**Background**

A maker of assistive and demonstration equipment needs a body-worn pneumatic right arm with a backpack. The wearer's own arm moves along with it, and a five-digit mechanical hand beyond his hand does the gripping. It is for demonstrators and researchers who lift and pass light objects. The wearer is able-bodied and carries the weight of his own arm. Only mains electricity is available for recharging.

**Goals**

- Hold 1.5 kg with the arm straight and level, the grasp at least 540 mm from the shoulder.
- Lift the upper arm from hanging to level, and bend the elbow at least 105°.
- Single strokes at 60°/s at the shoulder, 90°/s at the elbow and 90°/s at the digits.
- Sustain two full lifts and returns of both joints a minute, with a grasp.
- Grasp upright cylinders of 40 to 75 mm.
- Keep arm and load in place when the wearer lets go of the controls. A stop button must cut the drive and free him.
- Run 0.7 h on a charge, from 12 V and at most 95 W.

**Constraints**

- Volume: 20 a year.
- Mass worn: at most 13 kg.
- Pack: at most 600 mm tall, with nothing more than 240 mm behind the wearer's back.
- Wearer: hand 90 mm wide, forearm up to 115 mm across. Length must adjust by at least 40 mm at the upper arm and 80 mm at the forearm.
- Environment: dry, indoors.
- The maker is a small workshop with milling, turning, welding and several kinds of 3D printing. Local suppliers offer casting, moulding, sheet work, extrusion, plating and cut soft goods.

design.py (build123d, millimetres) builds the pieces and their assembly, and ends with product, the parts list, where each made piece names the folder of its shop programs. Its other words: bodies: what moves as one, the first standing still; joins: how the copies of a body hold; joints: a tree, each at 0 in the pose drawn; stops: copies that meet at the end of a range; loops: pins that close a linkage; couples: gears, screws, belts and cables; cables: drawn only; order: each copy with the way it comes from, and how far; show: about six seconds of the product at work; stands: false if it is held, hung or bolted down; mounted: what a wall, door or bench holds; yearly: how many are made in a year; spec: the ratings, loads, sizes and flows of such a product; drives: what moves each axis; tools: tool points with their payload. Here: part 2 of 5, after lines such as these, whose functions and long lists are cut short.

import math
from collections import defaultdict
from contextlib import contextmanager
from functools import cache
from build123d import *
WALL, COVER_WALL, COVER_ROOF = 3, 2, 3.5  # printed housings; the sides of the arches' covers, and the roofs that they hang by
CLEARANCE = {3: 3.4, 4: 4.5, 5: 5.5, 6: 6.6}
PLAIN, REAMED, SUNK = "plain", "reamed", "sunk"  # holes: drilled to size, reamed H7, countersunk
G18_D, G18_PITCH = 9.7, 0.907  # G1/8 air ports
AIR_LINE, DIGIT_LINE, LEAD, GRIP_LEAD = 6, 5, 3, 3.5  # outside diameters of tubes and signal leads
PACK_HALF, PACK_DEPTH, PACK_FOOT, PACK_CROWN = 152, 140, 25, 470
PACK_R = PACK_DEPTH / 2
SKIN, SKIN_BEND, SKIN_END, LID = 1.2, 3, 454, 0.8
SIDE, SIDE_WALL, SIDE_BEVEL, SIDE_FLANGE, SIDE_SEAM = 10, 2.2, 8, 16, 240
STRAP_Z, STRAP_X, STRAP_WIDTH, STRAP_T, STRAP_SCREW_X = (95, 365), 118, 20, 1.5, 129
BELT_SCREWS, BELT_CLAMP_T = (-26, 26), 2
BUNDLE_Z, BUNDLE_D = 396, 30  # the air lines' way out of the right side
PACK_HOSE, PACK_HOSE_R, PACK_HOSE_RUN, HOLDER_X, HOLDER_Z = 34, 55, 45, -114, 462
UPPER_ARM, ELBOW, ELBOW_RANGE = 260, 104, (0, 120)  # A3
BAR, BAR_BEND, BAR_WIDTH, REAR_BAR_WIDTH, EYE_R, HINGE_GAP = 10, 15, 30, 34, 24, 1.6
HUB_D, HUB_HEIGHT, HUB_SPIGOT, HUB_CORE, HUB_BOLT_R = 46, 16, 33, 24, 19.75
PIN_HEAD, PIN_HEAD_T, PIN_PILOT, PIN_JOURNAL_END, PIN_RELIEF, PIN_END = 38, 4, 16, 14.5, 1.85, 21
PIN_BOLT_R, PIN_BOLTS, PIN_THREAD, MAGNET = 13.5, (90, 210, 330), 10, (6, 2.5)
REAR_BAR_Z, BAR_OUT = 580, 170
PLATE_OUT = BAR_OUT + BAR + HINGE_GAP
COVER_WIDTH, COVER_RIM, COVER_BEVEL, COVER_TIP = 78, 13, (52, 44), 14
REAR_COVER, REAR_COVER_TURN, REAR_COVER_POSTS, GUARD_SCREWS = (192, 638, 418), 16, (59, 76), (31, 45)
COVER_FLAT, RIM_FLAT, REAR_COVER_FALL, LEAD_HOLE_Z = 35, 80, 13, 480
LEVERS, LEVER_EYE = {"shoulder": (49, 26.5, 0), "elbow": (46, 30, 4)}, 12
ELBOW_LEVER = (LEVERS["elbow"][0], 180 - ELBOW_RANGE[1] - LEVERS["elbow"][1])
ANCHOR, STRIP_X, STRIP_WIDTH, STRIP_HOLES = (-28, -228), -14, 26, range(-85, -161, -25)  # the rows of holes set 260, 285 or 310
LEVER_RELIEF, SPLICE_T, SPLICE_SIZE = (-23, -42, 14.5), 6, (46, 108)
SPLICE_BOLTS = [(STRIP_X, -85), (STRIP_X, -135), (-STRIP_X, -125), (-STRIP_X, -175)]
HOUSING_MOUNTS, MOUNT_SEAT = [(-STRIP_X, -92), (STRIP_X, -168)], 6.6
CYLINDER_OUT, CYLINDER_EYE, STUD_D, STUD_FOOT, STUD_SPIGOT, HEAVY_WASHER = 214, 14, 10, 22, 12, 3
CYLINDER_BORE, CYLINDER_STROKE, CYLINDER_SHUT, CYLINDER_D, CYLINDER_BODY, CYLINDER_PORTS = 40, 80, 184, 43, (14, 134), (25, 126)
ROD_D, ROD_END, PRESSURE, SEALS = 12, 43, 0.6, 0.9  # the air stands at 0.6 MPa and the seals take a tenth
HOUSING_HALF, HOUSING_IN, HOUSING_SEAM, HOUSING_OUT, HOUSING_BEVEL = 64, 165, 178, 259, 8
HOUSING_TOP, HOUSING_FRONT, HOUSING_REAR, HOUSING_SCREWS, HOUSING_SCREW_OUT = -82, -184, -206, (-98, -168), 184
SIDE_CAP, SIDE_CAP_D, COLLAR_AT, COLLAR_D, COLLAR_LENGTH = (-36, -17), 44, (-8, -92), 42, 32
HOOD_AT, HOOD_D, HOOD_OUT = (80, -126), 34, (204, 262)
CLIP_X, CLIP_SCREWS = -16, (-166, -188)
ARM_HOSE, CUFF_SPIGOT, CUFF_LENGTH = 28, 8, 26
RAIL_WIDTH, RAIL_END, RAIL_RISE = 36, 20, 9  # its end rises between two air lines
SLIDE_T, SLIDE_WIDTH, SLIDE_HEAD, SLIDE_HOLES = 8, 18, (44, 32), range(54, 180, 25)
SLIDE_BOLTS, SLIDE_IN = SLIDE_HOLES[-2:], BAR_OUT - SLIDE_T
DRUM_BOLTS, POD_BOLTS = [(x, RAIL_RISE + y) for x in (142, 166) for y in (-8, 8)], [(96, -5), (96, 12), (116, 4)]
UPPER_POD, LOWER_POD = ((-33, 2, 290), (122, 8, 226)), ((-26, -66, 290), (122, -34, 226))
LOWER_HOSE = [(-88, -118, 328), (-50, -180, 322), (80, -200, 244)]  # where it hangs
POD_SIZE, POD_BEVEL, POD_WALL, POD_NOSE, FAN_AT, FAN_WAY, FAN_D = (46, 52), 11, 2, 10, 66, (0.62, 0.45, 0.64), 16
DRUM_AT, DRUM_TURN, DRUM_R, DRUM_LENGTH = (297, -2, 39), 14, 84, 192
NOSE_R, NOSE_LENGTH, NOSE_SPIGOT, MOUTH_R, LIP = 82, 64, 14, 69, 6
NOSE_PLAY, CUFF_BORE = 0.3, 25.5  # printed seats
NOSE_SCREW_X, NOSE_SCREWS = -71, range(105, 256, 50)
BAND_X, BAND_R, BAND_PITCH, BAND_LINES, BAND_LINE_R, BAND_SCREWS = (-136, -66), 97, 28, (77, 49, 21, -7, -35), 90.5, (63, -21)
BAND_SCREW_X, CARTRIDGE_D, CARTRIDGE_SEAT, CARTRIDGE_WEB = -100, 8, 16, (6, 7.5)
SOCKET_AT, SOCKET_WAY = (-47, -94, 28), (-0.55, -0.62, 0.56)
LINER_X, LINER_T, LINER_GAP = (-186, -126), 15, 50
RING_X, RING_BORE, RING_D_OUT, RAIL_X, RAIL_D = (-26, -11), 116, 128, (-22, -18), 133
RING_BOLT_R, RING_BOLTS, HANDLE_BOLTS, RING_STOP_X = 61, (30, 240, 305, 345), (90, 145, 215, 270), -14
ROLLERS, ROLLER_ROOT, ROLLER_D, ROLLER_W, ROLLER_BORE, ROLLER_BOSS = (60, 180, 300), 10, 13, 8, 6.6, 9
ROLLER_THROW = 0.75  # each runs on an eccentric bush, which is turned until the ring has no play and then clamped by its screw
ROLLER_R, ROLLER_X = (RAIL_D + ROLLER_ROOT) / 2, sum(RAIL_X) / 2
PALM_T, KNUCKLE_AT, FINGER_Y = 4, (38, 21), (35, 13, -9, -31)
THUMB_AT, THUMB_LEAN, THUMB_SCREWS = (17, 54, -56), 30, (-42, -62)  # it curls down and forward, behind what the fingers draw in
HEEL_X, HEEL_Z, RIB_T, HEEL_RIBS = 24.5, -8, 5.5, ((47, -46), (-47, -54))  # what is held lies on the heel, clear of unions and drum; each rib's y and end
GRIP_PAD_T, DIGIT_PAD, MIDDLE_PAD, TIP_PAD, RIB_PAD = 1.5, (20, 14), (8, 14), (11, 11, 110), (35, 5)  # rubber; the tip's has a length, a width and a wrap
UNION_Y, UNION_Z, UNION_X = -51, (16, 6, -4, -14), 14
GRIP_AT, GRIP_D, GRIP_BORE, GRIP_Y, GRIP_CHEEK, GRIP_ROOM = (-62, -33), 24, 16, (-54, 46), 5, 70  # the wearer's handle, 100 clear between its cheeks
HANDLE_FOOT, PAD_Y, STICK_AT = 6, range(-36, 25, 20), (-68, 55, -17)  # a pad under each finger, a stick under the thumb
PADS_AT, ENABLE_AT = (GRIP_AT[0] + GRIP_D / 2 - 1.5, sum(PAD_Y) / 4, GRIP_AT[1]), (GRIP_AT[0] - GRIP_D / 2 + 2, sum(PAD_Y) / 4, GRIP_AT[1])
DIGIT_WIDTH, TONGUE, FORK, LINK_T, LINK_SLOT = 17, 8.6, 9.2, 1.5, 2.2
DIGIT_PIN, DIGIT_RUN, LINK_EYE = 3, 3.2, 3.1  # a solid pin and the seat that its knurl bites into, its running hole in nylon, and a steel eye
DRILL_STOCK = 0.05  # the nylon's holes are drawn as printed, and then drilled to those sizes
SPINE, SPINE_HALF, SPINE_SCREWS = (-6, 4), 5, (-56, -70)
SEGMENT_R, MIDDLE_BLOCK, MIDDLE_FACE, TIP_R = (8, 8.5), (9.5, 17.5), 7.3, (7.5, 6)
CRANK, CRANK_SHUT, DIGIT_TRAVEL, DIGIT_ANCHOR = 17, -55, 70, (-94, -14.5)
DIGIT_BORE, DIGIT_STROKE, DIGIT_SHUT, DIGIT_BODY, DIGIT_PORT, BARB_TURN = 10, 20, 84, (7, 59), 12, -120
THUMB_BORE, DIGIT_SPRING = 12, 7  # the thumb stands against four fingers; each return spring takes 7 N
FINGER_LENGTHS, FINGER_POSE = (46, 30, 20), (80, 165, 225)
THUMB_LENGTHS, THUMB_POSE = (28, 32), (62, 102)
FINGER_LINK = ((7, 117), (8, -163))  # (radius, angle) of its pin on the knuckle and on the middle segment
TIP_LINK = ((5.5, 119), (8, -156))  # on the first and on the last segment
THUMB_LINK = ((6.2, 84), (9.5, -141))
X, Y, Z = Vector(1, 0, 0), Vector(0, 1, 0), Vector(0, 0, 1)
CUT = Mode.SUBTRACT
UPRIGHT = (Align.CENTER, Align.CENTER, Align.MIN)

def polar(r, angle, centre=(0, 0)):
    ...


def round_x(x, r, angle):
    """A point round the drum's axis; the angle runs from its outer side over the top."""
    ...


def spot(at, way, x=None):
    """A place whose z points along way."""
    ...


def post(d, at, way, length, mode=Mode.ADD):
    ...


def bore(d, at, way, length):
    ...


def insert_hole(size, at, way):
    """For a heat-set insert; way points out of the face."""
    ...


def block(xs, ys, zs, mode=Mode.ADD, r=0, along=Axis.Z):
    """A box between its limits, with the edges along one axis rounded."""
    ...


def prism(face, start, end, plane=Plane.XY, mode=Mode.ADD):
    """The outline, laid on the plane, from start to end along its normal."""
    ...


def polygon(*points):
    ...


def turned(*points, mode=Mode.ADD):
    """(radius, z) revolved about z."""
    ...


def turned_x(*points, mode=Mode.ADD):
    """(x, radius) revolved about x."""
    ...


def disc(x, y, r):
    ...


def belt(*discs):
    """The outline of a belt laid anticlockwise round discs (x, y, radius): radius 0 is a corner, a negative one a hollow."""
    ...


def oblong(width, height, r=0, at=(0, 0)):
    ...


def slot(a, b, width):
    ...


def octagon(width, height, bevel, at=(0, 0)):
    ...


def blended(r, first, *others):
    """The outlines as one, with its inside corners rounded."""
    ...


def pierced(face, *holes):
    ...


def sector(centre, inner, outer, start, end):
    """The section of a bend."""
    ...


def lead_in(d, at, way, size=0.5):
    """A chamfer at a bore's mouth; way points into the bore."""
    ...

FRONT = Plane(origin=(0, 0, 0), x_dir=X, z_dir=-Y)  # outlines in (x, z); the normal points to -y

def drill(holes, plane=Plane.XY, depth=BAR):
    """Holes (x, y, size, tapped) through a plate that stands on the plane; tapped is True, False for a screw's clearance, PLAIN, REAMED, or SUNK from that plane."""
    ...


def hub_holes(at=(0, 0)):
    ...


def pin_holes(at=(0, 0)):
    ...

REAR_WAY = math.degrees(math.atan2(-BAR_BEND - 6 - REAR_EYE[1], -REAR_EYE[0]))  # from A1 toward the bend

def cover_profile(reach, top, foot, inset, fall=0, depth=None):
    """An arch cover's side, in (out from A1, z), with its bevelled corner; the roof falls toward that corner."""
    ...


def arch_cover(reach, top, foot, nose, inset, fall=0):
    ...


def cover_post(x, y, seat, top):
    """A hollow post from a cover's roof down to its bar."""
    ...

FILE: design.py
@cache
def make_rear_cover():
    """y toward the rear, z up; the origin is on A1 at z = 0. Its nose comes down the inner side of the hinge."""
    reach, top, foot = REAR_COVER
    outer, room = arch_cover(*REAR_COVER, 31, 0, REAR_COVER_FALL), arch_cover(reach, top + COVER_WALL - COVER_ROOF, foot, 31, COVER_WALL, REAR_COVER_FALL)
    with BuildPart() as cover:
        add(outer)
        add(room, mode=CUT)
        prism(cover_profile(*REAR_COVER, COVER_RIM, REAR_COVER_FALL, 9), -COVER_WIDTH, COVER_WIDTH, Plane.YZ, CUT)
        rib = (cover_profile(*REAR_COVER, 1, REAR_COVER_FALL) - cover_profile(reach, top, foot - 1, 20, REAR_COVER_FALL)) & oblong(2 * reach, 2 * top, 0, (reach + 62, top))
        for x in (-17, 17):
            prism(rib, x - 1.25, x + 1.25, Plane.YZ)
        prism(sector((0, 0), 28.2, 30.8, -52, 0), REAR_BAR_Z + 0.3, top - COVER_WALL)
        for r in REAR_COVER_POSTS:
            cover_post(*polar(r, REAR_WAY - REAR_COVER_TURN), REAR_BAR_Z + BAR, top - REAR_COVER_FALL * (r - COVER_FLAT) / (reach - COVER_BEVEL[0] - COVER_FLAT) - 0.3)
        bore(10, (0, reach, LEAD_HOLE_Z), -Y, COVER_WALL)  # for two sensor leads
    return cover.part


@cache
def make_hinge_guard():
    """Under A1, between its pin and the shoulder; x runs along the rear bar, z = 0 is the bar's underside."""
    with BuildPart() as guard:
        prism(belt((0, 0, 30), (GUARD_SCREWS[1], 0, 10)), -8, -5)
        prism(slot(*[(x, 0) for x in GUARD_SCREWS], 12), -5, 0)
        prism(sector((0, 0), 27, 30, -165, -80), -5, 0)
        for x in GUARD_SCREWS:
            bore(CLEARANCE[4], (x, 0, 0), -Z, 4)
            bore(8.2, (x, 0, -4), -Z, 4)
    return guard.part


# ---------------------------------------------------------------- upper arm

def arm_plate_outline():
    """One hinge's eye at the origin and its cylinder's anchor at the far end; two of them lie head to tail."""
    (x, y, relief), outer, inner = LEVER_RELIEF, STRIP_X - STRIP_WIDTH / 2, STRIP_X + STRIP_WIDTH / 2  # the lever's stud swings into the relief
    other = (-ANCHOR[0], -UPPER_ARM - ANCHOR[1])  # the other plate's anchor
    return belt((0, 0, EYE_R), (x, y, -relief), (outer + 6, y - 22, 6), (outer - 10, STRIP_HOLES[-1] - 20, -10), (*ANCHOR, STUD_FOOT / 2),
                (inner - 10, STRIP_HOLES[-1] - 5, 10), (inner + 12, STRIP_HOLES[0] - 10, -12), (*other, -STUD_FOOT / 2 - 2))


def arm_plate_holes():
    return [*pin_holes(), (*ANCHOR, STUD_SPIGOT, REAMED), *[(STRIP_X, y, 6, True) for y in STRIP_HOLES]]


@cache
def make_arm_plate():
    with BuildPart() as plate:
        prism(arm_plate_outline(), 0, BAR)
        bore(PIN_PILOT, (0, 0, 0), Z, BAR)
        drill(arm_plate_holes())
    return plate.part


def splice_outline():
    return oblong(*SPLICE_SIZE, 6, (0, -UPPER_ARM / 2))


def splice_holes():
    return [*[(x, y, 6, False) for x, y in SPLICE_BOLTS], *[(x, y, 4, True) for x, y in HOUSING_MOUNTS]]


@cache
def make_splice():
    with BuildPart() as plate:
        prism(splice_outline(), 0, SPLICE_T)
        drill(splice_holes(), depth=SPLICE_T)
    return plate.part


def housing_wall(*side):
    """The housing's eight-sided tube, within an outline of its side in (forward, up)."""
    middle, width = (HOUSING_IN + HOUSING_OUT) / 2, HOUSING_OUT - HOUSING_IN
    prism(octagon(2 * HOUSING_HALF, width, HOUSING_BEVEL, (0, middle)), -20, UPPER_ARM, FRONT)
    prism(octagon(2 * (HOUSING_HALF - WALL), width - 2 * WALL, HOUSING_BEVEL - 1.8, (0, middle)), -20, UPPER_ARM, FRONT, CUT)
    prism(belt(*side), HOUSING_IN, HOUSING_OUT, mode=Mode.INTERSECT)


@cache
def make_inner_housing():
    h, lip = HOUSING_HALF + 1, HOUSING_HALF - WALL - 0.2
    with BuildPart() as shell:
        housing_wall((h, HOUSING_FRONT, 0), (h, HOUSING_TOP, 0), (50, HOUSING_TOP, 0), (5, -56, 0), (-40, -56, 0), (-h, -70, 0), (-h, HOUSING_REAR, 0), (15, HOUSING_REAR - 2, 0), (52, HOUSING_FRONT - 8, 0))
        block((-h, h), (-UPPER_ARM, 0), (HOUSING_SEAM - 0.15, HOUSING_OUT), CUT)
        for s in (-1, 1):
            for y in HOUSING_SCREWS:
                block((s * (lip - 9), s * lip), (y - 6, y + 6), (HOUSING_IN + 7, HOUSING_SCREW_OUT + 5))
                block((s * (lip - 9), s * (lip - 4)), (y - 6, y + 6), (HOUSING_IN + 2, HOUSING_IN + 7))
                block((s * (lip - 4), s * (lip + 0.2)), (y - 6, y + 6), (HOUSING_IN + 7, HOUSING_SCREW_OUT + 5))
                insert_hole(4, (s * (lip + 0.2), y, HOUSING_SCREW_OUT), X * s)
        for x, y in HOUSING_MOUNTS:
            post(14, (x, y, HOUSING_IN + 1), Z, PLATE_OUT - SPLICE_T - HOUSING_IN - 1)
            bore(CLEARANCE[4], (x, y, HOUSING_IN), Z, 12)
            bore(8.5, (x, y, HOUSING_IN), Z, PLATE_OUT - SPLICE_T - HOUSING_IN - MOUNT_SEAT)
    return shell.part


@cache
def make_outer_housing():
    h, (hood_x, hood_y) = HOUSING_HALF + 1, HOOD_AT
    with BuildPart() as shell:
        housing_wall((h, HOUSING_FRONT, 0), (h, HOUSING_TOP, 0), (38, HOUSING_TOP + 30, -30), (*SIDE_CAP, SIDE_CAP_D / 2 - 2), (-h, -44, 0), (-h, HOUSING_REAR, 0), (-42, -224, 0), (15, HOUSING_FRONT - 4, 0))
        block((-h, h), (-UPPER_ARM, 20), (HOUSING_IN, HOUSING_SEAM + 0.15), CUT)
        prism(polygon((-70, HOUSING_IN), (20, HOUSING_IN), (20, HOUSING_OUT - HOUSING_BEVEL), (-44, HOUSING_OUT - HOUSING_BEVEL), (-70, HOUSING_OUT - 30)), -h, 0, Plane.YZ, CUT)
        block((1.5 - HOUSING_HALF, 0), (-135, -80), (CYLINDER_OUT - 10, CYLINDER_OUT + 10), CUT)  # room for the shoulder cylinder's swing
        prism(oblong(78, 56, 2, (-133, 219)), HOUSING_HALF, HOUSING_HALF + 1.5, Plane.YZ)
        prism(oblong(68, 46, 1, (-133, 219)), HOUSING_HALF, HOUSING_HALF + 1.5, Plane.YZ, CUT)
        prism(belt((hood_x, hood_y, HOOD_D / 2), (HOUSING_HALF - WALL, hood_y + HOOD_D / 2, 0), (HOUSING_HALF - WALL, hood_y - HOOD_D / 2, 0)), HOOD_OUT[0] + 12, HOOD_OUT[1])
        with Locations(spot((hood_x, hood_y, HOOD_OUT[0] + 12), -Z)):
            Cone(HOOD_D / 2, 9, 12, align=UPRIGHT)
        bore(CUFF_BORE, (hood_x, hood_y, HOOD_OUT[0] + 14), Z, 60)
        block((HOUSING_HALF - 14, hood_x), (hood_y - 11, hood_y + 11), (HOOD_OUT[0] + 20, HOUSING_OUT - WALL), CUT)
        bore(COLLAR_D - 5.4, (*COLLAR_AT, HOUSING_OUT - WALL), Z, WALL)
        for x, y in side_cap_screws() + collar_screws():
            bore(CLEARANCE[3], (x, y, HOUSING_OUT - WALL), Z, WALL)
        for y in CLIP_SCREWS:
            bore(CLEARANCE[3], (CLIP_X, y, HOUSING_OUT - WALL), Z, WALL)
        for s in (-1, 1):
            for y in HOUSING_SCREWS:
                bore(CLEARANCE[4], (s * HOUSING_HALF, y, HOUSING_SCREW_OUT), X * -s, WALL)
    return shell.part


def side_cap_screws(at=SIDE_CAP):
    return [polar(11, a, at) for a in (90, 270)]


def collar_screws(at=COLLAR_AT):
    return [polar(COLLAR_D / 2 + 2, a, at) for a in (140, 320)]


@cache
def make_side_cap():
    r = SIDE_CAP_D / 2
    with BuildPart() as cap:
        turned((0, 0), (r, 0), (r, 7), (r - 3, 10), (r - 6, 10), (r - 6, 9.2), (r - 7.5, 9.2), (r - 7.5, 10), (0, 10))
        for x, y in side_cap_screws((0, 0)):
            insert_hole(3, (x, y, 0), -Z)
        bore(12, (0, 0, 0), Z, 7)
    return cap.part


@cache
def make_collar():
    r, inner = COLLAR_D / 2, BUNDLE_D / 2
    with BuildPart() as collar:
        turned((inner + 1, -WALL), (r - 3, -WALL), (r - 3, 0), (r, 0), (r, 12), (r - 1, 13), (r, 14), (r, COLLAR_LENGTH - 2), (r - 2, COLLAR_LENGTH), (inner + 2, COLLAR_LENGTH), (inner, COLLAR_LENGTH - 3), (inner, 0))
        for x, y in collar_screws((0, 0)):
            post(9, (x, y, 0), Z, 10)
            insert_hole(3, (x, y, 0), -Z)
    return collar.part


@cache
def make_lead_clip():
    half = (CLIP_SCREWS[0] - CLIP_SCREWS[1]) / 2
    with BuildPart() as clip:
        prism(slot((0, -half), (0, half), 9), 0, 9.5)
        block((-5, 5), (-2.5, 2.5), (0, 5), CUT)
        for y in (-half, half):
            insert_hole(3, (0, y, 0), -Z)
    return clip.part


# ---------------------------------------------------------------- forearm

def rail_outline():
    """From A3 to the slide, with the elbow's lever."""
    half, end = RAIL_WIDTH / 2, SLIDE_BOLTS[-1] + SLIDE_WIDTH / 2
    face = belt(*[(end - 6, RAIL_RISE + s * (RAIL_END / 2 - 6), 6) for s in (-1, 1)], (64, half + 10, -10), (*polar(*ELBOW_LEVER), LEVER_EYE), (0, 0, EYE_R), (32, -half - 10, -10))
    return pierced(face, slot((58, 1), (80, 2), 12))


def rail_holes():
    return [*hub_holes(), (*polar(*ELBOW_LEVER), STUD_SPIGOT, REAMED), *[(x, RAIL_RISE, 6, False) for x in SLIDE_BOLTS], *[(x, y, 4, SUNK) for x, y in POD_BOLTS]]


@cache
def make_forearm_rail():
    with BuildPart() as rail:
        prism(rail_outline(), 0, BAR)
        bore(HUB_SPIGOT, (0, 0, 0), Z, BAR)
        lead_in(HUB_SPIGOT, (0, 0, 0), Z, 0.4)
        drill(rail_holes())
    return rail.part


def slide_outline():
    return blended(4, slot((SLIDE_HOLES[0], RAIL_RISE), (SLIDE_HOLES[-1], RAIL_RISE), SLIDE_WIDTH), oblong(*SLIDE_HEAD, 4, (SLIDE_BOLTS[0], RAIL_RISE)))


def slide_holes():
    """In (x, -y), from the face that lies on the rail."""
    return [*[(x, -RAIL_RISE, 6, True) for x in SLIDE_HOLES], *[(x, -y, 5, SUNK) for x, y in DRUM_BOLTS]]


SLIDE_FACE = Plane(origin=(0, 0, SLIDE_T), x_dir=X, z_dir=-Z)


@cache
def make_forearm_slide():
    with BuildPart() as slide:
        prism(slide_outline(), 0, SLIDE_T)
        drill(slide_holes(), SLIDE_FACE, SLIDE_T)
    return slide.part


def pod_plane(pod):
    """At a pod's rear end: z along it, y up, x inward."""
    along = (Vector(pod[1]) - Vector(pod[0])).normalized()
    return Plane(origin=pod[0], z_dir=along, x_dir=Y.cross(along))


def fan_spot():
    """Where the five digit lines leave the upper pod."""
    plane = pod_plane(UPPER_POD)
    way = plane.y_dir * FAN_WAY[0] - plane.x_dir * FAN_WAY[1] + plane.z_dir * FAN_WAY[2]
    return spot(plane.from_local_coords((0, 0, FAN_AT)), way, way.cross(plane.z_dir))


@cache
def make_pods():
    (width, height), fan = POD_SIZE, Plane(fan_spot())
    section = lambda plane, z, less: plane.offset(z) * octagon(width - 2 * less, height - 2 * less, POD_BEVEL - 0.55 * less)
    planes = [(pod_plane(pod), math.dist(*pod)) for pod in (UPPER_POD, LOWER_POD)]
    with BuildPart() as pods:
        for plane, length in planes:
            loft([section(plane, 0, 5), section(plane, POD_NOSE, 0), section(plane, length - 10, 0), section(plane, length, 6)], ruled=True)
            prism(oblong(14, 4, 1, (0, height / 2)), 16, 42, plane)
            prism(oblong(3, 16, 1, (-width / 2, 0)), 22, length - 40, plane)
        prism(oblong(38, RAIL_WIDTH - 4, 5, (106, 4)), BAR_OUT + BAR, 222)
        post(FAN_D + 6, fan.origin, fan.z_dir, 39)
        post(11, planes[0][0].from_local_coords((0, height / 2, 34)), planes[0][0].y_dir, 10)
        for plane, length in planes:
            loft([section(plane, CUFF_SPIGOT + 2, POD_WALL), section(plane, length - 11, POD_WALL), section(plane, length - POD_WALL, 7.5)], ruled=True, mode=CUT)
            bore(CUFF_BORE, plane.origin, plane.z_dir, POD_NOSE + 1)
        prism(oblong(32, RAIL_WIDTH - 10, 3, (106, 4)), BAR_OUT + BAR + 11, 224, mode=CUT)
        upper, length = planes[0]
        prism(oblong(width - 2 * POD_BEVEL - 2, 14, 0, (0, 2 - height / 2)), 0.7 * length, length - 11, upper, CUT)  # the handle's lead passes to the lower pod
        bore(FAN_D, fan.origin, fan.z_dir, 45)
        for x, y in POD_BOLTS:
            insert_hole(4, (x, y, BAR_OUT + BAR), -Z)
    return pods.part


DRUM_IN_FOREARM = Pos(*DRUM_AT) * Rot(0, DRUM_TURN, 0)
ROUND_X = Plane(origin=(0, 0, 0), x_dir=Z, z_dir=-X)  # outlines in (out, up); the normal points to the rear


@cache
def make_drum():
    rear, front, r = -DRUM_LENGTH, -NOSE_LENGTH, DRUM_R
    rail = Plane(DRUM_IN_FOREARM.inverse())
    with BuildPart() as drum:
        prism(oblong(*SLIDE_HEAD, 4, (SLIDE_BOLTS[0], RAIL_RISE)), SLIDE_IN - 22, SLIDE_IN, rail)
        turned_x((rear - 9, 0), (front, 0), (front, r - 15), (rear, r - 15), (rear, r + 9), (rear - 9, r + 9), mode=CUT)
        turned_x((rear, r - WALL), (rear, r - 1.5), (rear + 1.5, r), (rear + 14, r), (rear + 14.6, r - 0.8), (rear + 16, r - 0.8), (rear + 16.6, r), (front, r), (front, r - WALL))
        prism(sector((0, 0), r - 7.2, r - 1.5, 1 - LINER_GAP / 2, LINER_GAP / 2 - 1), 110, -rear - 2, ROUND_X)  # a saddle spreads the rail's moment into the wall
        prism(oblong(3 * SLIDE_HEAD[0], SLIDE_HEAD[1] + 1, 0, (SLIDE_BOLTS[0], RAIL_RISE)), SLIDE_IN, BAR_OUT, rail, CUT)
        for x, y in DRUM_BOLTS:
            insert_hole(5, rail.from_local_coords((x, y, SLIDE_IN)), rail.z_dir)
        for angle in NOSE_SCREWS:
            bore(CLEARANCE[3], round_x(NOSE_SCREW_X, r - 5, angle), round_x(0, 1, angle), 6)
        for angle in BAND_SCREWS:
            post(11, round_x(BAND_SCREW_X, r - 1, angle), round_x(0, -1, angle), 8)
            insert_hole(4, round_x(BAND_SCREW_X, r, angle), round_x(0, 1, angle))
    return drum.part


@cache
def make_drum_nose():
    rear, r, spigot = -NOSE_LENGTH, NOSE_R, DRUM_R - WALL - NOSE_PLAY
    way = Vector(SOCKET_WAY).normalized()
    with BuildPart() as nose:
        post(HOOD_D, SOCKET_AT, -way, 34)
        turned_x((rear - 20, 0), (0, 0), (0, r - 1), (rear - 20, r - 1), mode=CUT)
        turned_x((0, MOUTH_R + 2), (0, r - 4), (-4, r), (rear + 8, r), (rear + 6, DRUM_R), (rear, DRUM_R), (rear, spigot), (rear - NOSE_SPIGOT + 1, spigot), (rear - NOSE_SPIGOT, spigot - 1),
                 (rear - NOSE_SPIGOT, spigot - 2.5), (rear + 2, spigot - 2.5), (rear + 4, r - WALL), (-LIP, r - WALL), (-LIP, MOUTH_R), (-2, MOUTH_R))
        for low, high in ((-14, 12), (18, 44)):
            prism(sector((0, 0), r - 0.8, r + 1, low, high), 10, 44, ROUND_X, CUT)
        bore(CUFF_BORE, SOCKET_AT, -way, CUFF_SPIGOT + 0.5)
        bore(18, SOCKET_AT, -way, 40)
        for angle in ROLLERS:
            face = ROLLER_X + ROLLER_W / 2 + 0.2
            post(ROLLER_BOSS, round_x(face, ROLLER_R, angle), X, -2 - face)
            prism(slot(polar(ROLLER_R, angle), polar(r - 4, angle), 5), 4, -face, ROUND_X)
            insert_hole(3, round_x(face, ROLLER_R, angle), -X)
        for angle in NOSE_SCREWS:
            post(9, round_x(NOSE_SCREW_X, spigot - 1, angle), round_x(0, -1, angle), 8)
            insert_hole(3, round_x(NOSE_SCREW_X, spigot, angle), round_x(0, 1, angle))
    return nose.part


@cache
def make_air_band():
    """Five facets round the drum's outer side. Each holds two tube unions and the tube between them; the band itself sees no pressure."""
    rear, front = BAND_X
    edges = [BAND_LINES[0] + BAND_PITCH * (0.5 - k) for k in range(len(BAND_LINES) + 1)]
    corner = BAND_R / math.cos(math.radians(BAND_PITCH / 2))
    with BuildPart() as band:
        prism(polygon(polar(DRUM_R - 2, edges[0] + 6), *[polar(corner, a) for a in edges], polar(DRUM_R - 2, edges[-1] - 6), (0, 0)), -front, -rear, ROUND_X)
        turned_x((front, BAND_R - 1), (front, 2 * BAND_R), (front - 5, 2 * BAND_R), (front - 5, corner + 0.5), mode=CUT)
        bore(2 * DRUM_R, (rear, 0, 0), X, front - rear)
        for angle in edges[1:-1]:
            prism(sector((0, 0), DRUM_R - 1, BAND_R - WALL, angle - 10, angle + 10), -front + WALL, -rear - 12, ROUND_X, CUT)
            prism(sector((0, 0), DRUM_R - 1, corner + 1, angle - 8, angle + 8), -rear - 9, -rear, ROUND_X, CUT)
        for angle in (edges[0] - 4.5, edges[-1] + 4.5):
            prism(sector((0, 0), DRUM_R - 1, BAND_R - WALL, angle - 4.5, angle + 4.5), -front + WALL, -rear - WALL, ROUND_X, CUT)
        for angle in BAND_SCREWS:
            post(13, round_x(BAND_SCREW_X, DRUM_R, angle), round_x(0, 1, angle), 12)
            bore(CLEARANCE[4], round_x(BAND_SCREW_X, DRUM_R - 1, angle), round_x(0, 1, angle), 7)
            bore(8.5, round_x(BAND_SCREW_X, DRUM_R + 6, angle), round_x(0, 1, angle), 12)
        for angle in BAND_LINES:
            bore(DIGIT_LINE + 1, round_x(rear, BAND_LINE_R, angle), X, front - rear)
            bore(CARTRIDGE_D, round_x(rear, BAND_LINE_R, angle), X, CARTRIDGE_SEAT)
            bore(CARTRIDGE_D, round_x(front, BAND_LINE_R, angle), -X, CARTRIDGE_SEAT)
    return band.part


@cache
def make_liner():
    with BuildPart() as liner:
        prism(sector((0, 0), DRUM_R - WALL - LINER_T, DRUM_R - WALL, LINER_GAP / 2, 360 - LINER_GAP / 2), -LINER_X[1], -LINER_X[0], ROUND_X)
    return liner.part


def ring_section():
    """(radius, x of the drum): a sleeve with a rail for the rollers."""
    (rear, front), inner, outer, rail = RING_X, RING_BORE / 2, RING_D_OUT / 2, RAIL_D / 2
    return [(inner, rear), (outer, rear), (outer, RAIL_X[0]), (rail, RAIL_X[0]), (rail, RAIL_X[1]), (outer, RAIL_X[1]), (outer, front - 0.5), (outer - 0.5, front), (inner + 0.5, front), (inner, front - 0.5)]


@cache
def make_roll_ring():
    """z along the drum's axis, x to its outer side, y down."""
    with BuildPart() as ring:
        turned(*ring_section())
        for angle in (*RING_BOLTS, *HANDLE_BOLTS):
            bore(3, (*polar(RING_BOLT_R, -angle), RING_X[0]), Z, RING_X[1] - RING_X[0])
        bore(3, (RING_BORE / 2 - 1, 0, RING_STOP_X), X, 8)
    return ring.part


def roller_section():
    half, groove, r, root = ROLLER_W / 2, (RAIL_X[1] - RAIL_X[0]) / 2 + 0.1, ROLLER_D / 2, ROLLER_ROOT / 2
    return [(ROLLER_BORE / 2, -half), (r, -half), (r, -groove), (root, -groove), (root, groove), (r, groove), (r, half), (ROLLER_BORE / 2, half)]


@cache
def make_roller():
    with BuildPart() as roller:
        turned(*roller_section())
    return roller.part


# ---------------------------------------------------------------- hand

FINGERS_IN_DRUM = [Location(Plane(origin=(KNUCKLE_AT[0], y, KNUCKLE_AT[1]), x_dir=X, z_dir=Y)) for y in FINGER_Y]
THUMB_IN_DRUM = Pos(*THUMB_AT) * Rot(0, 0, THUMB_LEAN) * Location(Plane(origin=(0, 0, 0), x_dir=-Z, z_dir=-X))
SHELF = 4


@cache
def make_palm():
    """A plate on the roll ring, with a shelf for the fingers, a seat for the thumb, and a hollow heel with a rib above and below the fingers."""
    back, front = RING_X[1], RING_X[1] + PALM_T
    seat, low, high = KNUCKLE_AT[1] - SPINE[1], FINGER_Y[-1] - 7, FINGER_Y[0] + 7
    thumb, top = Plane(THUMB_IN_DRUM), HEEL_RIBS[0][0] - RIB_T / 2
    with BuildPart() as palm:
        post(RING_D_OUT, (back, 0, 0), X, PALM_T)
        prism(polygon((-18, 64), (-30, 30), (-30, -30), (-46, -48), (-70, -48), (-70, 64)), -front, -back, ROUND_X, CUT)
        block((back, front), (low - 8, high), (seat, seat + 29), CUT, 1.5, Axis.X)
        block((-38, front), (low, high), (seat - SHELF, seat), r=1.5, along=Axis.X)
        block((front, HEEL_X), (low, top), (HEEL_Z, seat))
        for (y, end), start, root in zip(HEEL_RIBS, (seat, HEEL_RIBS[1][1] + RIB_PAD[0]), (-23, -40)):
            prism(polygon((front, start), (front, root), (HEEL_X - 5, end), (HEEL_X, end), (HEEL_X, start)), -y - RIB_T / 2, -y + RIB_T / 2, FRONT)
        block((front, THUMB_AT[0]), (top, THUMB_AT[1] + 3), (THUMB_AT[2] - THUMB_SCREWS[0] - 6, THUMB_AT[2] - THUMB_SCREWS[1] + 6))
        prism(oblong(200, 30, 0, (0, SPINE[1] + 1 - 15)), -20, SPINE_HALF, thumb, CUT)
        for ys in ((low + 2.5, 1), (3.5, top - 2.5)):
            block((back, HEEL_X - WALL), ys, (HEEL_Z + 2.5, seat - SHELF), CUT, 2, Axis.X)
        for frame in FINGERS_IN_DRUM:
            for x in SPINE_SCREWS:
                bore(CLEARANCE[3], (frame * Pos(x, SPINE[1])).position, -Z, SHELF)
        for x in THUMB_SCREWS:
            insert_hole(3, thumb.from_local_coords((x, sum(SPINE) / 2, SPINE_HALF)), -thumb.z_dir)
        for angle in RING_BOLTS:
            bore(CLEARANCE[3], round_x(back, RING_BOLT_R, angle), X, PALM_T)
        block((front - 1, front + 8), (UNION_Y - 6.5, UNION_Y + 6), (UNION_Z[-1] - 6, UNION_Z[0] + 6), r=4, along=Axis.X)
        for z in UNION_Z:
            bore(7, (back, UNION_Y, z), X, PALM_T + 8)
    return palm.part


@cache
def make_handle():
    """A hollow grip between two cheeks, on two feet behind the roll ring; a head on top carries the thumb stick."""
    (x, z), (low, high), face, ring = GRIP_AT, GRIP_Y, RING_X[0], RING_D_OUT / 2
    stick_x, stick_y, stick_z = STICK_AT
    with BuildPart() as handle:
        for start, end in (HANDLE_BOLTS[:2], HANDLE_BOLTS[2:]):
            prism(sector((0, 0), RING_BORE / 2 - 2, ring + 1, start - 5, end + 5), -face, HANDLE_FOOT - face, ROUND_X)
            prism(sector((0, 0), RING_BORE / 2 - 2, RING_BORE / 2 - 0.2, start - 5, end + 5), -face - 2, -face, ROUND_X)
        post(GRIP_D, (x, low, z), Y, high - low)
        for y in (low - GRIP_CHEEK, high):
            prism(belt((x, z, GRIP_D / 2), (face, z - GRIP_D / 2, 0), (face, z + 15, 0)), -y - GRIP_CHEEK, -y, FRONT)
        block((stick_x, stick_x + 12), (high, stick_y + 10), (stick_z - 11, stick_z + 10), r=3, along=Axis.X)
        block((stick_x - 12, stick_x), (high, stick_y + 10), (stick_z - 9, stick_z + 9), CUT)
        turned_x((-90, 0), (0, 0), (0, ring), (face - 8, ring), (face - 14, GRIP_ROOM), (-90, GRIP_ROOM), mode=Mode.INTERSECT)
        bore(GRIP_BORE, (x, low, z), Y, 2 * ring)
        bore(GRIP_LEAD + 3, (x + 15, low - GRIP_CHEEK - 2, z + 4), (-15, 13, -4), 22)
        block((PADS_AT[0], x + GRIP_D), (PAD_Y[0] - 8, PAD_Y[-1] + 8), (z - 10, z + 10), CUT)
        bore(LEAD + 4, (x, PAD_Y[-1] + 2.5, z), X, GRIP_D / 2)
        block((x - GRIP_D, ENABLE_AT[0]), (ENABLE_AT[1] - 14, ENABLE_AT[1] + 14), (z - 10, z + 10), CUT)
        block((x - GRIP_D, x), (ENABLE_AT[1] - 11, ENABLE_AT[1] + 11), (z - 5, z + 5), CUT)
        for angle in HANDLE_BOLTS:
            bore(CLEARANCE[3], round_x(face, RING_BOLT_R, angle), -X, HANDLE_FOOT)
    return handle.part


HEEL_PAD = (FINGER_Y[0] - FINGER_Y[-1] + 12, KNUCKLE_AT[1] - SPINE[1] - HEEL_Z - 2)


def rubber_pad_outline(size):
    return oblong(*size, 2)


def rubber_pad(size):
    with BuildPart() as pad:
        prism(rubber_pad_outline(size), 0, GRIP_PAD_T)
    return pad.part


@cache
def make_heel_pad():
    return rubber_pad(HEEL_PAD)


@cache
def make_rib_pad():
    return rubber_pad(RIB_PAD)


@cache
def make_digit_pad():
    return rubber_pad(DIGIT_PAD)


@cache
def make_middle_pad():
    return rubber_pad(MIDDLE_PAD)


@cache
def make_tip_pad():
    """Along the last segment and round its end; the origin is the centre of that end."""
    length, width, wrap = TIP_PAD
    with BuildPart() as pad:
        block((-length, 0), (TIP_R[1], TIP_R[1] + GRIP_PAD_T), (-width / 2, width / 2))
        across(sector((0, 0), TIP_R[1], TIP_R[1] + GRIP_PAD_T, 90 - wrap, 90), width)
    return pad.part


def digit_holes(piece):
    """(x, y, diameter, through): printed small and drilled to size. A tip link's stud has its hole in the lower cheek only."""
    seat, run, stud = ((lambda at, kind=kind: (*at, *kind)) for kind in ((DIGIT_PIN, True), (DIGIT_RUN, True), (DIGIT_PIN, False)))
    spine = lambda link: [run((0, 0)), seat(polar(*link[0])), seat(DIGIT_ANCHOR)]
    cheeks = lambda lengths, pose: [seat((0, 0)), seat(polar(CRANK, CRANK_SHUT - pose[0])), seat((lengths[0], 0))]
    return {"Finger knuckle": spine(FINGER_LINK), "Thumb knuckle": spine(THUMB_LINK),
            "Finger segment": [*cheeks(FINGER_LENGTHS, FINGER_POSE), stud(polar(*TIP_LINK[0], (FINGER_LENGTHS[0], 0)))], "Thumb segment": cheeks(THUMB_LENGTHS, THUMB_POSE),
            "Middle segment": [run((0, 0)), seat(polar(*FINGER_LINK[1])), run((FINGER_LENGTHS[1], 0))],
            "Finger tip": [seat((0, 0)), stud(polar(*TIP_LINK[1]))], "Thumb tip": [run((0, 0)), seat(polar(*THUMB_LINK[1]))]}[piece]


def pin_holes_of(piece):
    for x, y, d, through in digit_holes(piece):
        bore(d - DRILL_STOCK, (x, y, -DIGIT_WIDTH), Z, DIGIT_WIDTH * (1 + through))


def across(face, width, mode=Mode.ADD):
    prism(face, -width / 2, width / 2, mode=mode)


def knuckle(piece, link):
    """A digit's fixed spine: the tongue that it turns on, and a fork for its cylinder."""
    anchor, (x, y) = polar(*link), DIGIT_ANCHOR
    with BuildPart() as base:
        across(belt((0, 0, 7), (-12, SPINE[1], 0), (-12, SPINE[0], 0)), TONGUE)
        across(belt((0, 0, 5), (*anchor, 3.6)), TONGUE)
        block((x + 4, -11.5), SPINE, (-SPINE_HALF, SPINE_HALF))
        across(belt((x, y, 4), (x + 6, SPINE[0], 0), (x + 6, SPINE[1], 0), (x - 2, SPINE[0], 2)), 2 * SPINE_HALF)
        across(belt((x, y, 5.2), (x + 9, y, 5.2)), 4.6, CUT)
        block((anchor[0] - 5.5, 12), (-3, 14), (-LINK_SLOT / 2, LINK_SLOT / 2), CUT)
        pin_holes_of(piece)
        if piece == "Thumb knuckle":
            for s in THUMB_SCREWS:
                bore(CLEARANCE[3], (s, sum(SPINE) / 2, -SPINE_HALF), Z, 2 * SPINE_HALF)
        else:
            for s in SPINE_SCREWS:
                insert_hole(3, (s, SPINE[1], 0), Y)
    return base.part


@cache
def make_finger_knuckle():
    return knuckle("Finger knuckle", FINGER_LINK[0])


@cache
def make_thumb_knuckle():
    return knuckle("Thumb knuckle", THUMB_LINK[0])


def first_segment(piece, length, pose, web):
    """Two cheeks under a back, with the crank that the cylinder pushes."""
    crank = polar(CRANK, CRANK_SHUT - pose)
    with BuildPart() as segment:
        across(belt((0, 0, SEGMENT_R[0]), (web[0], -10, 0), (web[1], -10, 0), (length, 0, SEGMENT_R[1])), DIGIT_WIDTH)
        across(belt((0, 0, 7), (*crank, 4.2)), DIGIT_WIDTH)
        across(polygon((-25, -25), (web[0], -25), (web[0], -7.6), (web[1], -7.6), (web[1], -25), (length + 12, -25), (length + 12, 12), (-25, 12)), FORK, CUT)
        for s in (-1, 1):
            prism(polygon((-10.1, s * (DIGIT_WIDTH / 2 - 1.6)), (-10.1, s * DIGIT_WIDTH), (-8.5, s * DIGIT_WIDTH), (-8.5, s * DIGIT_WIDTH / 2)), web[0] - 4, length, Plane.YZ, CUT)
        post(4.5, (web[1] - 2.75, -10, 0), -Y, 1)  # the round head on its back
        pin_holes_of(piece)
    return segment.part


@cache
def make_finger_segment():
    return first_segment("Finger segment", FINGER_LENGTHS[0], FINGER_POSE[0], (10, 33.5))


@cache
def make_thumb_segment():
    return first_segment("Thumb segment", THUMB_LENGTHS[0], THUMB_POSE[0], (8.5, 14))


def linked_tongue(link):
    """The slotted root of a second segment, with a lobe for its link."""
    across(belt((0, 0, 6), (*polar(*link), 3.6)), TONGUE)
    block((-16, 5), (-16, 10), (-LINK_SLOT / 2, LINK_SLOT / 2), CUT)


@cache
def make_middle_segment():
    with BuildPart() as segment:
        across(belt((0, 0, 7.5), (FINGER_LENGTHS[1], 0, 6.5)), TONGUE)
        prism(octagon(15.6, DIGIT_WIDTH, 1.5, (MIDDLE_FACE - 7.8, 0)), *MIDDLE_BLOCK, Plane.YZ)
        linked_tongue(FINGER_LINK[1])
        pin_holes_of("Middle segment")
    return segment.part


@cache
def make_finger_tip():
    with BuildPart() as tip:
        across(belt((0, 0, TIP_R[0]), (FINGER_LENGTHS[2], 0, TIP_R[1])), DIGIT_WIDTH)
        across(belt((0, 0, 6), (*polar(*TIP_LINK[1]), 3.6)), DIGIT_WIDTH)
        block((-16, 7.2), (-16, 16), (-FORK / 2, FORK / 2), CUT)
        for s in (-1, 1):
            prism(polygon((16, s * DIGIT_WIDTH / 2), (28, s * (DIGIT_WIDTH / 2 - 3)), (28, s * DIGIT_WIDTH), (16, s * DIGIT_WIDTH)), -10, 10, FRONT, CUT)
        pin_holes_of("Finger tip")
    return tip.part


THUMB_SECTIONS = ((9.5, 17, DIGIT_WIDTH + 2), (THUMB_LENGTHS[1], 15, DIGIT_WIDTH + 2), (THUMB_LENGTHS[1] + 6, 8, DIGIT_WIDTH - 3))  # x, height, width


@cache
def make_thumb_tip():
    with BuildPart() as tip:
        across(belt((0, 0, 7.5), (14, 0, 7.5)), TONGUE)
        loft([Plane.YZ.offset(x) * octagon(high, wide, 2.5) for x, high, wide in THUMB_SECTIONS], ruled=True)
        linked_tongue(THUMB_LINK[1])
        pin_holes_of("Thumb tip")
    return tip.part


def digit_joints(lengths, pose):
    """The pivots of a closed digit, from the knuckle on."""
    points = [(0, 0)]
    for length, angle in zip(lengths[:-1], pose):
        points.append(polar(length, angle, points[-1]))
    return points

def link_ends(kind):
    """The two pins of a link in the closed digit."""
    fingers, thumb = digit_joints(FINGER_LENGTHS, FINGER_POSE), digit_joints(THUMB_LENGTHS, THUMB_POSE)
    link, start, turn_start, end, turn_end = {"finger": (FINGER_LINK, fingers[0], 0, fingers[1], FINGER_POSE[1]), "thumb": (THUMB_LINK, thumb[0], 0, thumb[1], THUMB_POSE[1]),
                                              "tip": (TIP_LINK, fingers[1], FINGER_POSE[0], fingers[2], FINGER_POSE[2])}[kind]
    return polar(link[0][0], link[0][1] + turn_start, start), polar(link[1][0], link[1][1] + turn_end, end)


def link_outline(kind):
    length = math.dist(*link_ends(kind))
    return blended(3, disc(0, 0, 3.2), disc(length, 0, 3.2), oblong(length, 3.6, 0, (length / 2, 0)))


def link(kind):
    with BuildPart() as bar:
        prism(link_outline(kind), 0, LINK_T)
        for x in (0, math.dist(*link_ends(kind))):
            bore(LINK_EYE, (x, 0, 0), Z, LINK_T)
    return bar.part


@cache
def make_finger_link():
    return link("finger")


@cache
def make_tip_link():
    return link("tip")


@cache
def make_thumb_link():
    return link("thumb")


# ---------------------------------------------------------------- standard parts

def hexagon(across_flats):
    return polygon(*[polar(across_flats / math.sqrt(3), a) for a in range(0, 360, 60)])


def shank(d, length):
    return [(0, -length), (0.38 * d, -length), (d / 2, 0.12 * d - length)]


@cache
def make_cap_screw(d, length):
    head, key = {2: (3.8, 1.5), 3: (5.5, 2.5), 4: (7, 3), 5: (8.5, 4), 6: (10, 5)}[d]
    with BuildPart() as screw:
        turned(*shank(d, length), (d / 2, 0), (head / 2, 0), (head / 2, 0.9 * d), (0.45 * head, d), (0, d))
        prism(hexagon(key), 0.45 * d, d, mode=CUT)
    return screw.part


@cache
def make_button_screw(d, length):
    head, high, key = {3: (5.7, 1.65, 2), 4: (7.6, 2.2, 2.5), 5: (9.5, 2.75, 3), 6: (10.5, 3.3, 4)}[d]
    with BuildPart() as screw:
        turned(*shank(d, length), (d / 2, 0), (head / 2, 0), (head / 2, 0.15 * high), (0.42 * head, 0.55 * high), (0.62 * key, high), (0, high))
        prism(hexagon(key), 0.4 * high, high, mode=CUT)
    return screw.part


@cache
def make_countersunk_screw(d, length):
    with BuildPart() as screw:
        turned(*shank(d, length), (d / 2, -0.62 * d), (1.12 * d, 0), (0, 0))
        prism(hexagon({4: 2.5, 5: 3}[d]), -0.44 * d, 0, mode=CUT)
    return screw.part


@cache
def make_pad_bolt():
    with BuildPart() as bolt:
        turned(*shank(6, 35), (3, 0), (0, 0))
        block((-3.2, 3.2), (-3.2, 3.2), (-4, 0))
        add(Solid.make_sphere(11).moved(Pos(0, 0, -7.5)) & Solid.make_cylinder(8, 4))
    return bolt.part


@cache
def make_nut(d, flats, high):
    with BuildPart() as nut:
        prism(hexagon(flats), 0, high)
        turned((d / 2, 0), (flats / 2, 0), (0.6 * flats, 0.075 * flats), (0.6 * flats, high - 0.075 * flats), (flats / 2, high), (d / 2, high), mode=Mode.INTERSECT)
    return nut.part


@cache
def make_ring(outside, inside, start, end):
    """Washers, inserts, standoffs, bearing rings and buffers."""
    with BuildPart() as ring:
        turned((inside / 2, start), (outside / 2, start), (outside / 2, end), (inside / 2, end))
    return ring.part


@cache
def make_clinch_nut():
    with BuildPart() as nut:
        turned((2, -0.9), (2.7, -0.9), (2.7, 0), (3.95, 0), (3.95, 2), (2, 2))
    return nut.part


@cache
def make_digit_pin(length):  # the knurl on its last 2.5 mm is left off
    r = DIGIT_PIN / 2
    with BuildPart() as pin:
        turned((0, 0), (r - 0.3, 0), (r, 0.3), (r, length - 0.3), (r - 0.3, length), (0, length))
    return pin.part


@cache
def make_spring_pin(d, length):
    """As fitted; free, it is a twentieth thicker."""
    r = d / 2
    with BuildPart() as pin:
        turned((0.63 * r, 0), (0.9 * r, 0), (r, 0.2 * d), (r, length - 0.2 * d), (0.9 * r, length), (0.63 * r, length))
    return pin.part


@cache
def make_lock_nut(d):
    flats, body, high = {3: (5.5, 2.4, 4), 4: (7, 3.2, 5), 6: (10, 5.2, 7)}[d]
    with BuildPart() as nut:
        add(make_nut(d, flats, body))
        turned((d / 2, body), (0.47 * flats, body), (0.4 * flats, high), (d / 2, high))
    return nut.part


@cache
def make_magnet():
    with BuildPart() as magnet:
        post(MAGNET[0], (0, 0, 0), Z, MAGNET[1])
    return magnet.part


@cache
def make_link_stud():
    with BuildPart() as stud:
        turned(*shank(DIGIT_PIN, 6), (DIGIT_PIN / 2, 0), (2.6, 0), (2.2, 1.1), (1, 1.8), (0, 1.8))
    return stud.part


@cache
def make_roller_axle():
    """An eccentric bush; the origin is on its foot, in its bore, and its journal lies toward x."""
    high = ROLLER_W + 0.4
    with BuildPart() as axle:
        post(ROLLER_BORE - 0.1, (ROLLER_THROW, 0, 0), Z, high)
        prism(Pos(ROLLER_THROW, 0) * hexagon(8), high, high + 2)
        bore(3.1, (0, 0, 0), Z, high + 2)
    return axle.part


# ---------------------------------------------------------------- bought units

def thread(male, d, pitch, at, way, length):
    return {"male": male, "d": d, "pitch": pitch, "from": list(Vector(at)), "to": list(Vector(at) + Vector(way) * length)}


def port(at, way):
    """A G1/8 port; way points into the metal."""
    return thread(False, G18_D, G18_PITCH, at, way, 8)


def tap(threads):
    for t in threads:
        if not t["male"]:
            start, end = Vector(t["from"]), Vector(t["to"])
            bore(t["d"], start, end - start, (end - start).length)


G18_STUB, M5_STUB = [thread(True, G18_D, G18_PITCH, (0, 0, 0), -Z, 6)], [thread(True, 5, 0.8, (0, 0, 0), -Z, 3.5)]
BARREL_PORTS = [port((x, 0, CYLINDER_D / 2), -Z) for x in CYLINDER_PORTS]
ROD_THREAD = [thread(True, 10, 1.25, (-ROD_END - 5, 0, 0), X, 22)]
ROD_END_THREAD = [thread(False, 10, 1.25, (-ROD_END, 0, 0), X, 20)]
DIGIT_PORTS = {d: [thread(False, 5, 0.8, (DIGIT_PORT, 0, -d / 2 - 0.6), Z, 4.5)] for d in (DIGIT_BORE, THUMB_BORE)}
TEE_RUN, TEE_BRANCH, CHECK_LENGTH, COCK_LENGTH = 32, (19, 0, 19), 20, 20
FITTING, ELBOW_MOUTH, BARB_MOUTH, UNION_MOUTH = 13, (17, 0, 10), (9, 0, 3.2), 15
UNION_HIGH, THUMB_THROTTLE_HIGH = UNION_X - RING_X[1] - PALM_T - 8, 7


def eye_ball():
    turned((0, -CYLINDER_EYE / 2), (6.5, -CYLINDER_EYE / 2), (8.5, -4), (8.5, 4), (6.5, CYLINDER_EYE / 2), (0, CYLINDER_EYE / 2))


@cache
def make_barrel():
    """The origin is in the rear eye, x toward the rod."""
    rear, front = CYLINDER_BODY
    r = CYLINDER_D / 2
    with BuildPart() as barrel:
        turned_x((rear, 0), (rear, r - 10), (rear + 5, r), (rear + 16, r), (rear + 16, r - 0.5), (front - 16, r - 0.5), (front - 16, r), (front - 1, r), (front, r - 1), (front, 0))
        across(belt((0, 0, 11), (rear + 1, -11, 0), (rear + 1, 11, 0)), 10.5)
        eye_ball()
        bore(STUD_D + 0.02, (0, 0, -r), Z, 2 * r)
        bore(CYLINDER_BORE, (rear + 16, 0, 0), X, CYLINDER_STROKE + 10)
        bore(ROD_D + 0.1, (front - 16, 0, 0), X, 16)
        tap(BARREL_PORTS)
        for x, way in zip(CYLINDER_PORTS, (X, -X)):
            bore(3, (x, 0, r - 7), way, 10)
    return barrel.part


@cache
def make_piston_rod():
    """The origin is in the rod end's eye."""
    piston, shoulder = CYLINDER_BODY[0] + 16 - CYLINDER_SHUT, -ROD_END - 5
    with BuildPart() as rod:
        turned_x((piston, 0), (piston, CYLINDER_BORE / 2 - 0.05), (piston + 10, CYLINDER_BORE / 2 - 0.05), (piston + 10, ROD_D / 2), (shoulder, ROD_D / 2), (shoulder, 5), (shoulder + 22, 5), (shoulder + 22, 0))
    return rod.part


@cache
def make_rod_end():
    with BuildPart() as end:
        turned_x((-ROD_END, 0), (-ROD_END, 8.5), (6 - ROD_END, 8.5), (8 - ROD_END, 7.5), (-16, 7.5), (-11, 4), (-11, 0))
        across(disc(0, 0, 14), 10.5)
        eye_ball()
        bore(STUD_D + 0.02, (0, 0, -10), Z, 20)
        tap(ROD_END_THREAD)
    return end.part


@cache
def make_digit_barrel(d):
    (rear, front), r = DIGIT_BODY, d / 2 + 1
    with BuildPart() as barrel:
        turned_x((rear, 0), (rear, r), (front - 8, r), (front - 8, 4), (front, 4), (front, 0))
        across(belt((0, 0, 3.6), (rear + 1, -3.6, 0), (rear + 1, 3.6, 0)), 4)
        block((rear, rear + 10), (-r, r), (-r, 0.4 - r), CUT)
        bore(DIGIT_PIN + 0.1, (0, 0, -3), Z, 6)
        bore(d, (rear + 9, 0, 0), X, DIGIT_STROKE + 5)
        bore(4.1, (rear + 9, 0, 0), X, front)
        tap(DIGIT_PORTS[d])
        bore(1.5, (DIGIT_PORT, 0, 4 - r), X, 6)
    return barrel.part


@cache
def make_digit_rod(d):
    piston = DIGIT_BODY[0] + 9 - DIGIT_SHUT
    with BuildPart() as rod:
        turned_x((piston, 0), (piston, d / 2 - 0.05), (piston + 5, d / 2 - 0.05), (piston + 5, 2), (-10, 2), (-10, 0))
        across(belt((0, 0, 3.8), (-12, 3.3, 0), (-12, -3.3, 0)), TONGUE)
        bore(DIGIT_PIN + 0.1, (0, 0, -5), Z, 10)
    return rod.part


@cache
def make_fitting(stub, depth, tube, length=FITTING):
    """A straight push-in fitting; a long one holds a check valve."""
    seat = length - 9
    with BuildPart() as fitting:
        turned((tube / 4, -depth), (stub / 2, -depth), (stub / 2, 0), (tube / 2 + 2, 0), (tube / 2 + 2, length), (tube / 2 + 0.1, length), (tube / 2 + 0.1, seat), (tube / 4, seat))
        prism(pierced(hexagon(2 * tube), disc(0, 0, tube / 2 + 1)), 0, 5)
    return fitting.part


@cache
def make_tee():
    """A push-in run tee; its body swivels on the stub."""
    x, _, z = TEE_BRANCH
    with BuildPart() as tee:
        add(make_fitting(G18_D, 6, AIR_LINE, TEE_RUN))
        post(9.6, (2, 0, z), X, x - 2)
        bore(2.8, (0, 0, z), X, x)
        bore(AIR_LINE + 0.2, (x, 0, z), -X, 9)
        bore(AIR_LINE + 0.2, (0, 0, TEE_RUN), -Z, 9)
    return tee.part


@cache
def make_elbow(passage):
    """A low elbow: with a fixed orifice on the cylinders, with a check valve on the receiver."""
    x, _, z = ELBOW_MOUTH
    with BuildPart() as elbow:
        turned((0, -6), (G18_D / 2, -6), (G18_D / 2, 0), (6, 0), (6, 15), (5, 16), (0, 16))
        post(10.5, (0, 0, z), X, x)
        bore(passage, (0, 0, -6), Z, 2)
        bore(4, (0, 0, -4), Z, z + 6)
        bore(3.5, (0, 0, z), X, x)
        bore(AIR_LINE + 0.2, (x, 0, z), -X, 9)
    return elbow.part


@cache
def make_barb():
    x, _, z = BARB_MOUTH
    with BuildPart() as barb:
        turned((0, -3.5), (2.5, -3.5), (2.5, 0), (3.3, 0), (3.3, 6.2), (0, 6.2))
        post(4, (0, 0, z), X, x)
        bore(2, (0, 0, -3.5), Z, z + 4.8)
        bore(1.8, (0, 0, z), X, x)
    return barb.part


def needle_elbow(high):
    """A push-in elbow with the needle of its throttle on top."""
    turned((0, 0), (4.6, 0), (4.6, high + 4.6), (2.2, high + 4.6), (2.2, high + 9), (0, high + 9))
    post(8.5, (0, 0, high), X, UNION_MOUTH)
    block((-0.3, 0.3), (-3, 3), (high + 8, high + 9), CUT)
    bore(3, (0, 0, -4), Z, high + 6)
    bore(2.8, (0, 0, high), X, UNION_MOUTH)
    bore(DIGIT_LINE + 0.2, (UNION_MOUTH, 0, high), -X, 8)


@cache
def make_union():
    """An elbow union for a panel: z = 0 is its shoulder, x its open leg."""
    with BuildPart() as union:
        post(7, (0, 0, 0), -Z, PALM_T + 8)
        needle_elbow(UNION_HIGH)
        bore(DIGIT_LINE + 0.2, (0, 0, -PALM_T - 8), Z, 9)
    return union.part


@cache
def make_thumb_throttle():
    with BuildPart() as throttle:
        post(5, (0, 0, 0), -Z, 3.5)
        needle_elbow(THUMB_THROTTLE_HIGH)
    return throttle.part


@cache
def make_cartridge():
    """A straight union with a push-in mouth at each end."""
    r, inner, (near, far) = CARTRIDGE_D / 2, DIGIT_LINE / 2, CARTRIDGE_WEB
    with BuildPart() as cartridge:
        turned((1.5, -far), (inner, -far), (inner, 0.5 - CARTRIDGE_SEAT), (r, 0.5 - CARTRIDGE_SEAT), (r, 0), (r + 1, 0), (r + 1, 3), (r, 3), (r, 4), (r + 1, 4), (r + 1, 5.5),
               (inner + 0.1, 5.5), (inner + 0.1, -near), (1.5, -near))
    return cartridge.part


CUFFS = {ARM_HOSE: (25, CUFF_SPIGOT), PACK_HOSE: (32, 10)}  # spigot and its length
CUFF_SEAT = 6
GLAND_THREAD = [thread(True, 32, 1.5, (0, 0, 0), -Z, 10)]


@cache
def make_cuff(hose):
    spigot, depth = CUFFS[hose]
    r, catch = hose / 2, CUFF_SEAT + 15  # its clip locks in the conduit's first groove
    with BuildPart() as cuff:
        turned((spigot / 2 - 2.5, -depth), (spigot / 2, -depth), (spigot / 2, 0), (r + 2.5, 0), (r + 2.5, CUFF_LENGTH - 5), (r + 3.5, CUFF_LENGTH - 5), (r + 3.5, CUFF_LENGTH - 2), (r + 2, CUFF_LENGTH),
               (r + 0.05, CUFF_LENGTH), (r + 0.05, catch + 1), (r - 0.6, catch), (r - 0.6, catch - 0.6), (r + 0.05, catch - 0.6), (r + 0.05, CUFF_SEAT), (spigot / 2 - 2.5, CUFF_SEAT))
        prism(pierced(hexagon(hose + 5.4), disc(0, 0, r + 2)), 0, 6)
        for s in (-1, 1):
            block((-4, 4), (s * (r + 1), s * (r + 3.5)), (9, 18))
    return cuff.part


def corrugated(path, d, pitch=6):
    """A ribbed conduit along a path, smooth where its cuffs grip it."""
    length, rings, side = path.length, [], None
    ribs = round((length - 2 * 12) / pitch)
    stations = [(0, 0), *[(12 + (length - 24) * (k + t) / ribs, depth) for k in range(ribs) for t, depth in ((0.2, 0), (0.5, 2), (0.8, 0))], (length, 0)]
    for s, depth in stations:
        at, way = path.position_at(s / length), path.tangent_at(s / length)
        side = Plane(origin=at, z_dir=way).x_dir if side is None else (side - way * side.dot(way)).normalized()
        rings.append((Plane(origin=at, x_dir=side, z_dir=way), depth))
    section = [*[Edge.make_circle(d / 2 - depth, plane) for plane, depth in rings], *[Edge.make_circle(d / 2 - 2.8, plane) for plane, _ in [rings[0], *rings[1:-1:3], rings[-1]][::-1]]]
    with BuildPart() as hose:
        add(Solid(Shell([Face.make_surface_from_curves(a, b) for a, b in zip(section, section[1:] + section[:1])])).fix())
    return hose.part


GLAND_X = PACK_HALF + SIDE + 1
HOSE_TURN = GLAND_X + CUFF_LENGTH + PACK_HOSE_RUN


def pack_hose_path():
    near, far = PACK_R, PACK_R + 2 * PACK_HOSE_R
    points = [(x, y, PACK_CROWN) for x, y in ((GLAND_X + CUFF_SEAT, near), (HOSE_TURN, near), (HOSE_TURN + PACK_HOSE_R, near + PACK_HOSE_R), (HOSE_TURN, far), (HOLDER_X + 2 + CUFF_SEAT, far))]
    return Wire([Edge.make_line(*points[:2]), Edge.make_three_point_arc(*points[1:4]), Edge.make_line(*points[3:])])


def lower_hose_path():
    """In the forearm: from the lower pod round to the drum's underside."""
    start, end = Plane(pod_plane(LOWER_POD).location * Rot(180, 0, 0)), Plane(DRUM_IN_FOREARM * spot(SOCKET_AT, SOCKET_WAY))
    along = lambda plane, s: plane.origin + plane.z_dir * s
    free = Edge.make_spline([along(start, CUFF_LENGTH + 2), *LOWER_HOSE, along(end, CUFF_LENGTH + 2)], [start.z_dir, -end.z_dir], scale=False)
    return Wire([Edge.make_line(along(start, CUFF_SEAT), free @ 0), free, Edge.make_line(free @ 1, along(end, CUFF_SEAT))])


@cache
def make_pack_hose():
    return corrugated(pack_hose_path(), PACK_HOSE)


@cache
def make_lower_hose():
    return corrugated(lower_hose_path(), ARM_HOSE)


@cache
def make_grommet(hole, inside, panel, lip):
    r, inner = hole / 2, inside / 2
    with BuildPart() as grommet:
        turned((inner, -panel - 1.5), (r + lip, -panel - 1.5), (r + lip, -panel), (r, -panel), (r, 0), (r + 2.5, 0), (r + 1.5, 2), (inner, 2))
    return grommet.part


@cache
def make_strap():
    """Flat across the back plate, with both ends turned in through its slots."""
    t, x, tail = STRAP_T, STRAP_X, STRAP_SCREW_X + 6
    half = [(x + t / 2, -t), (x + t / 2, SKIN), (tail, SKIN), (tail, SKIN + t), (x - t / 2, SKIN + t), (x - t / 2, 0)]
    with BuildPart() as strap:
        across(polygon(*half, *[(-a, b) for a, b in half[::-1]]), STRAP_WIDTH)
        for x in (-STRAP_SCREW_X, STRAP_SCREW_X, *BELT_SCREWS):
            bore(CLEARANCE[4], (x, -t, 0), Y, SKIN + 2 * t)
    return strap.part
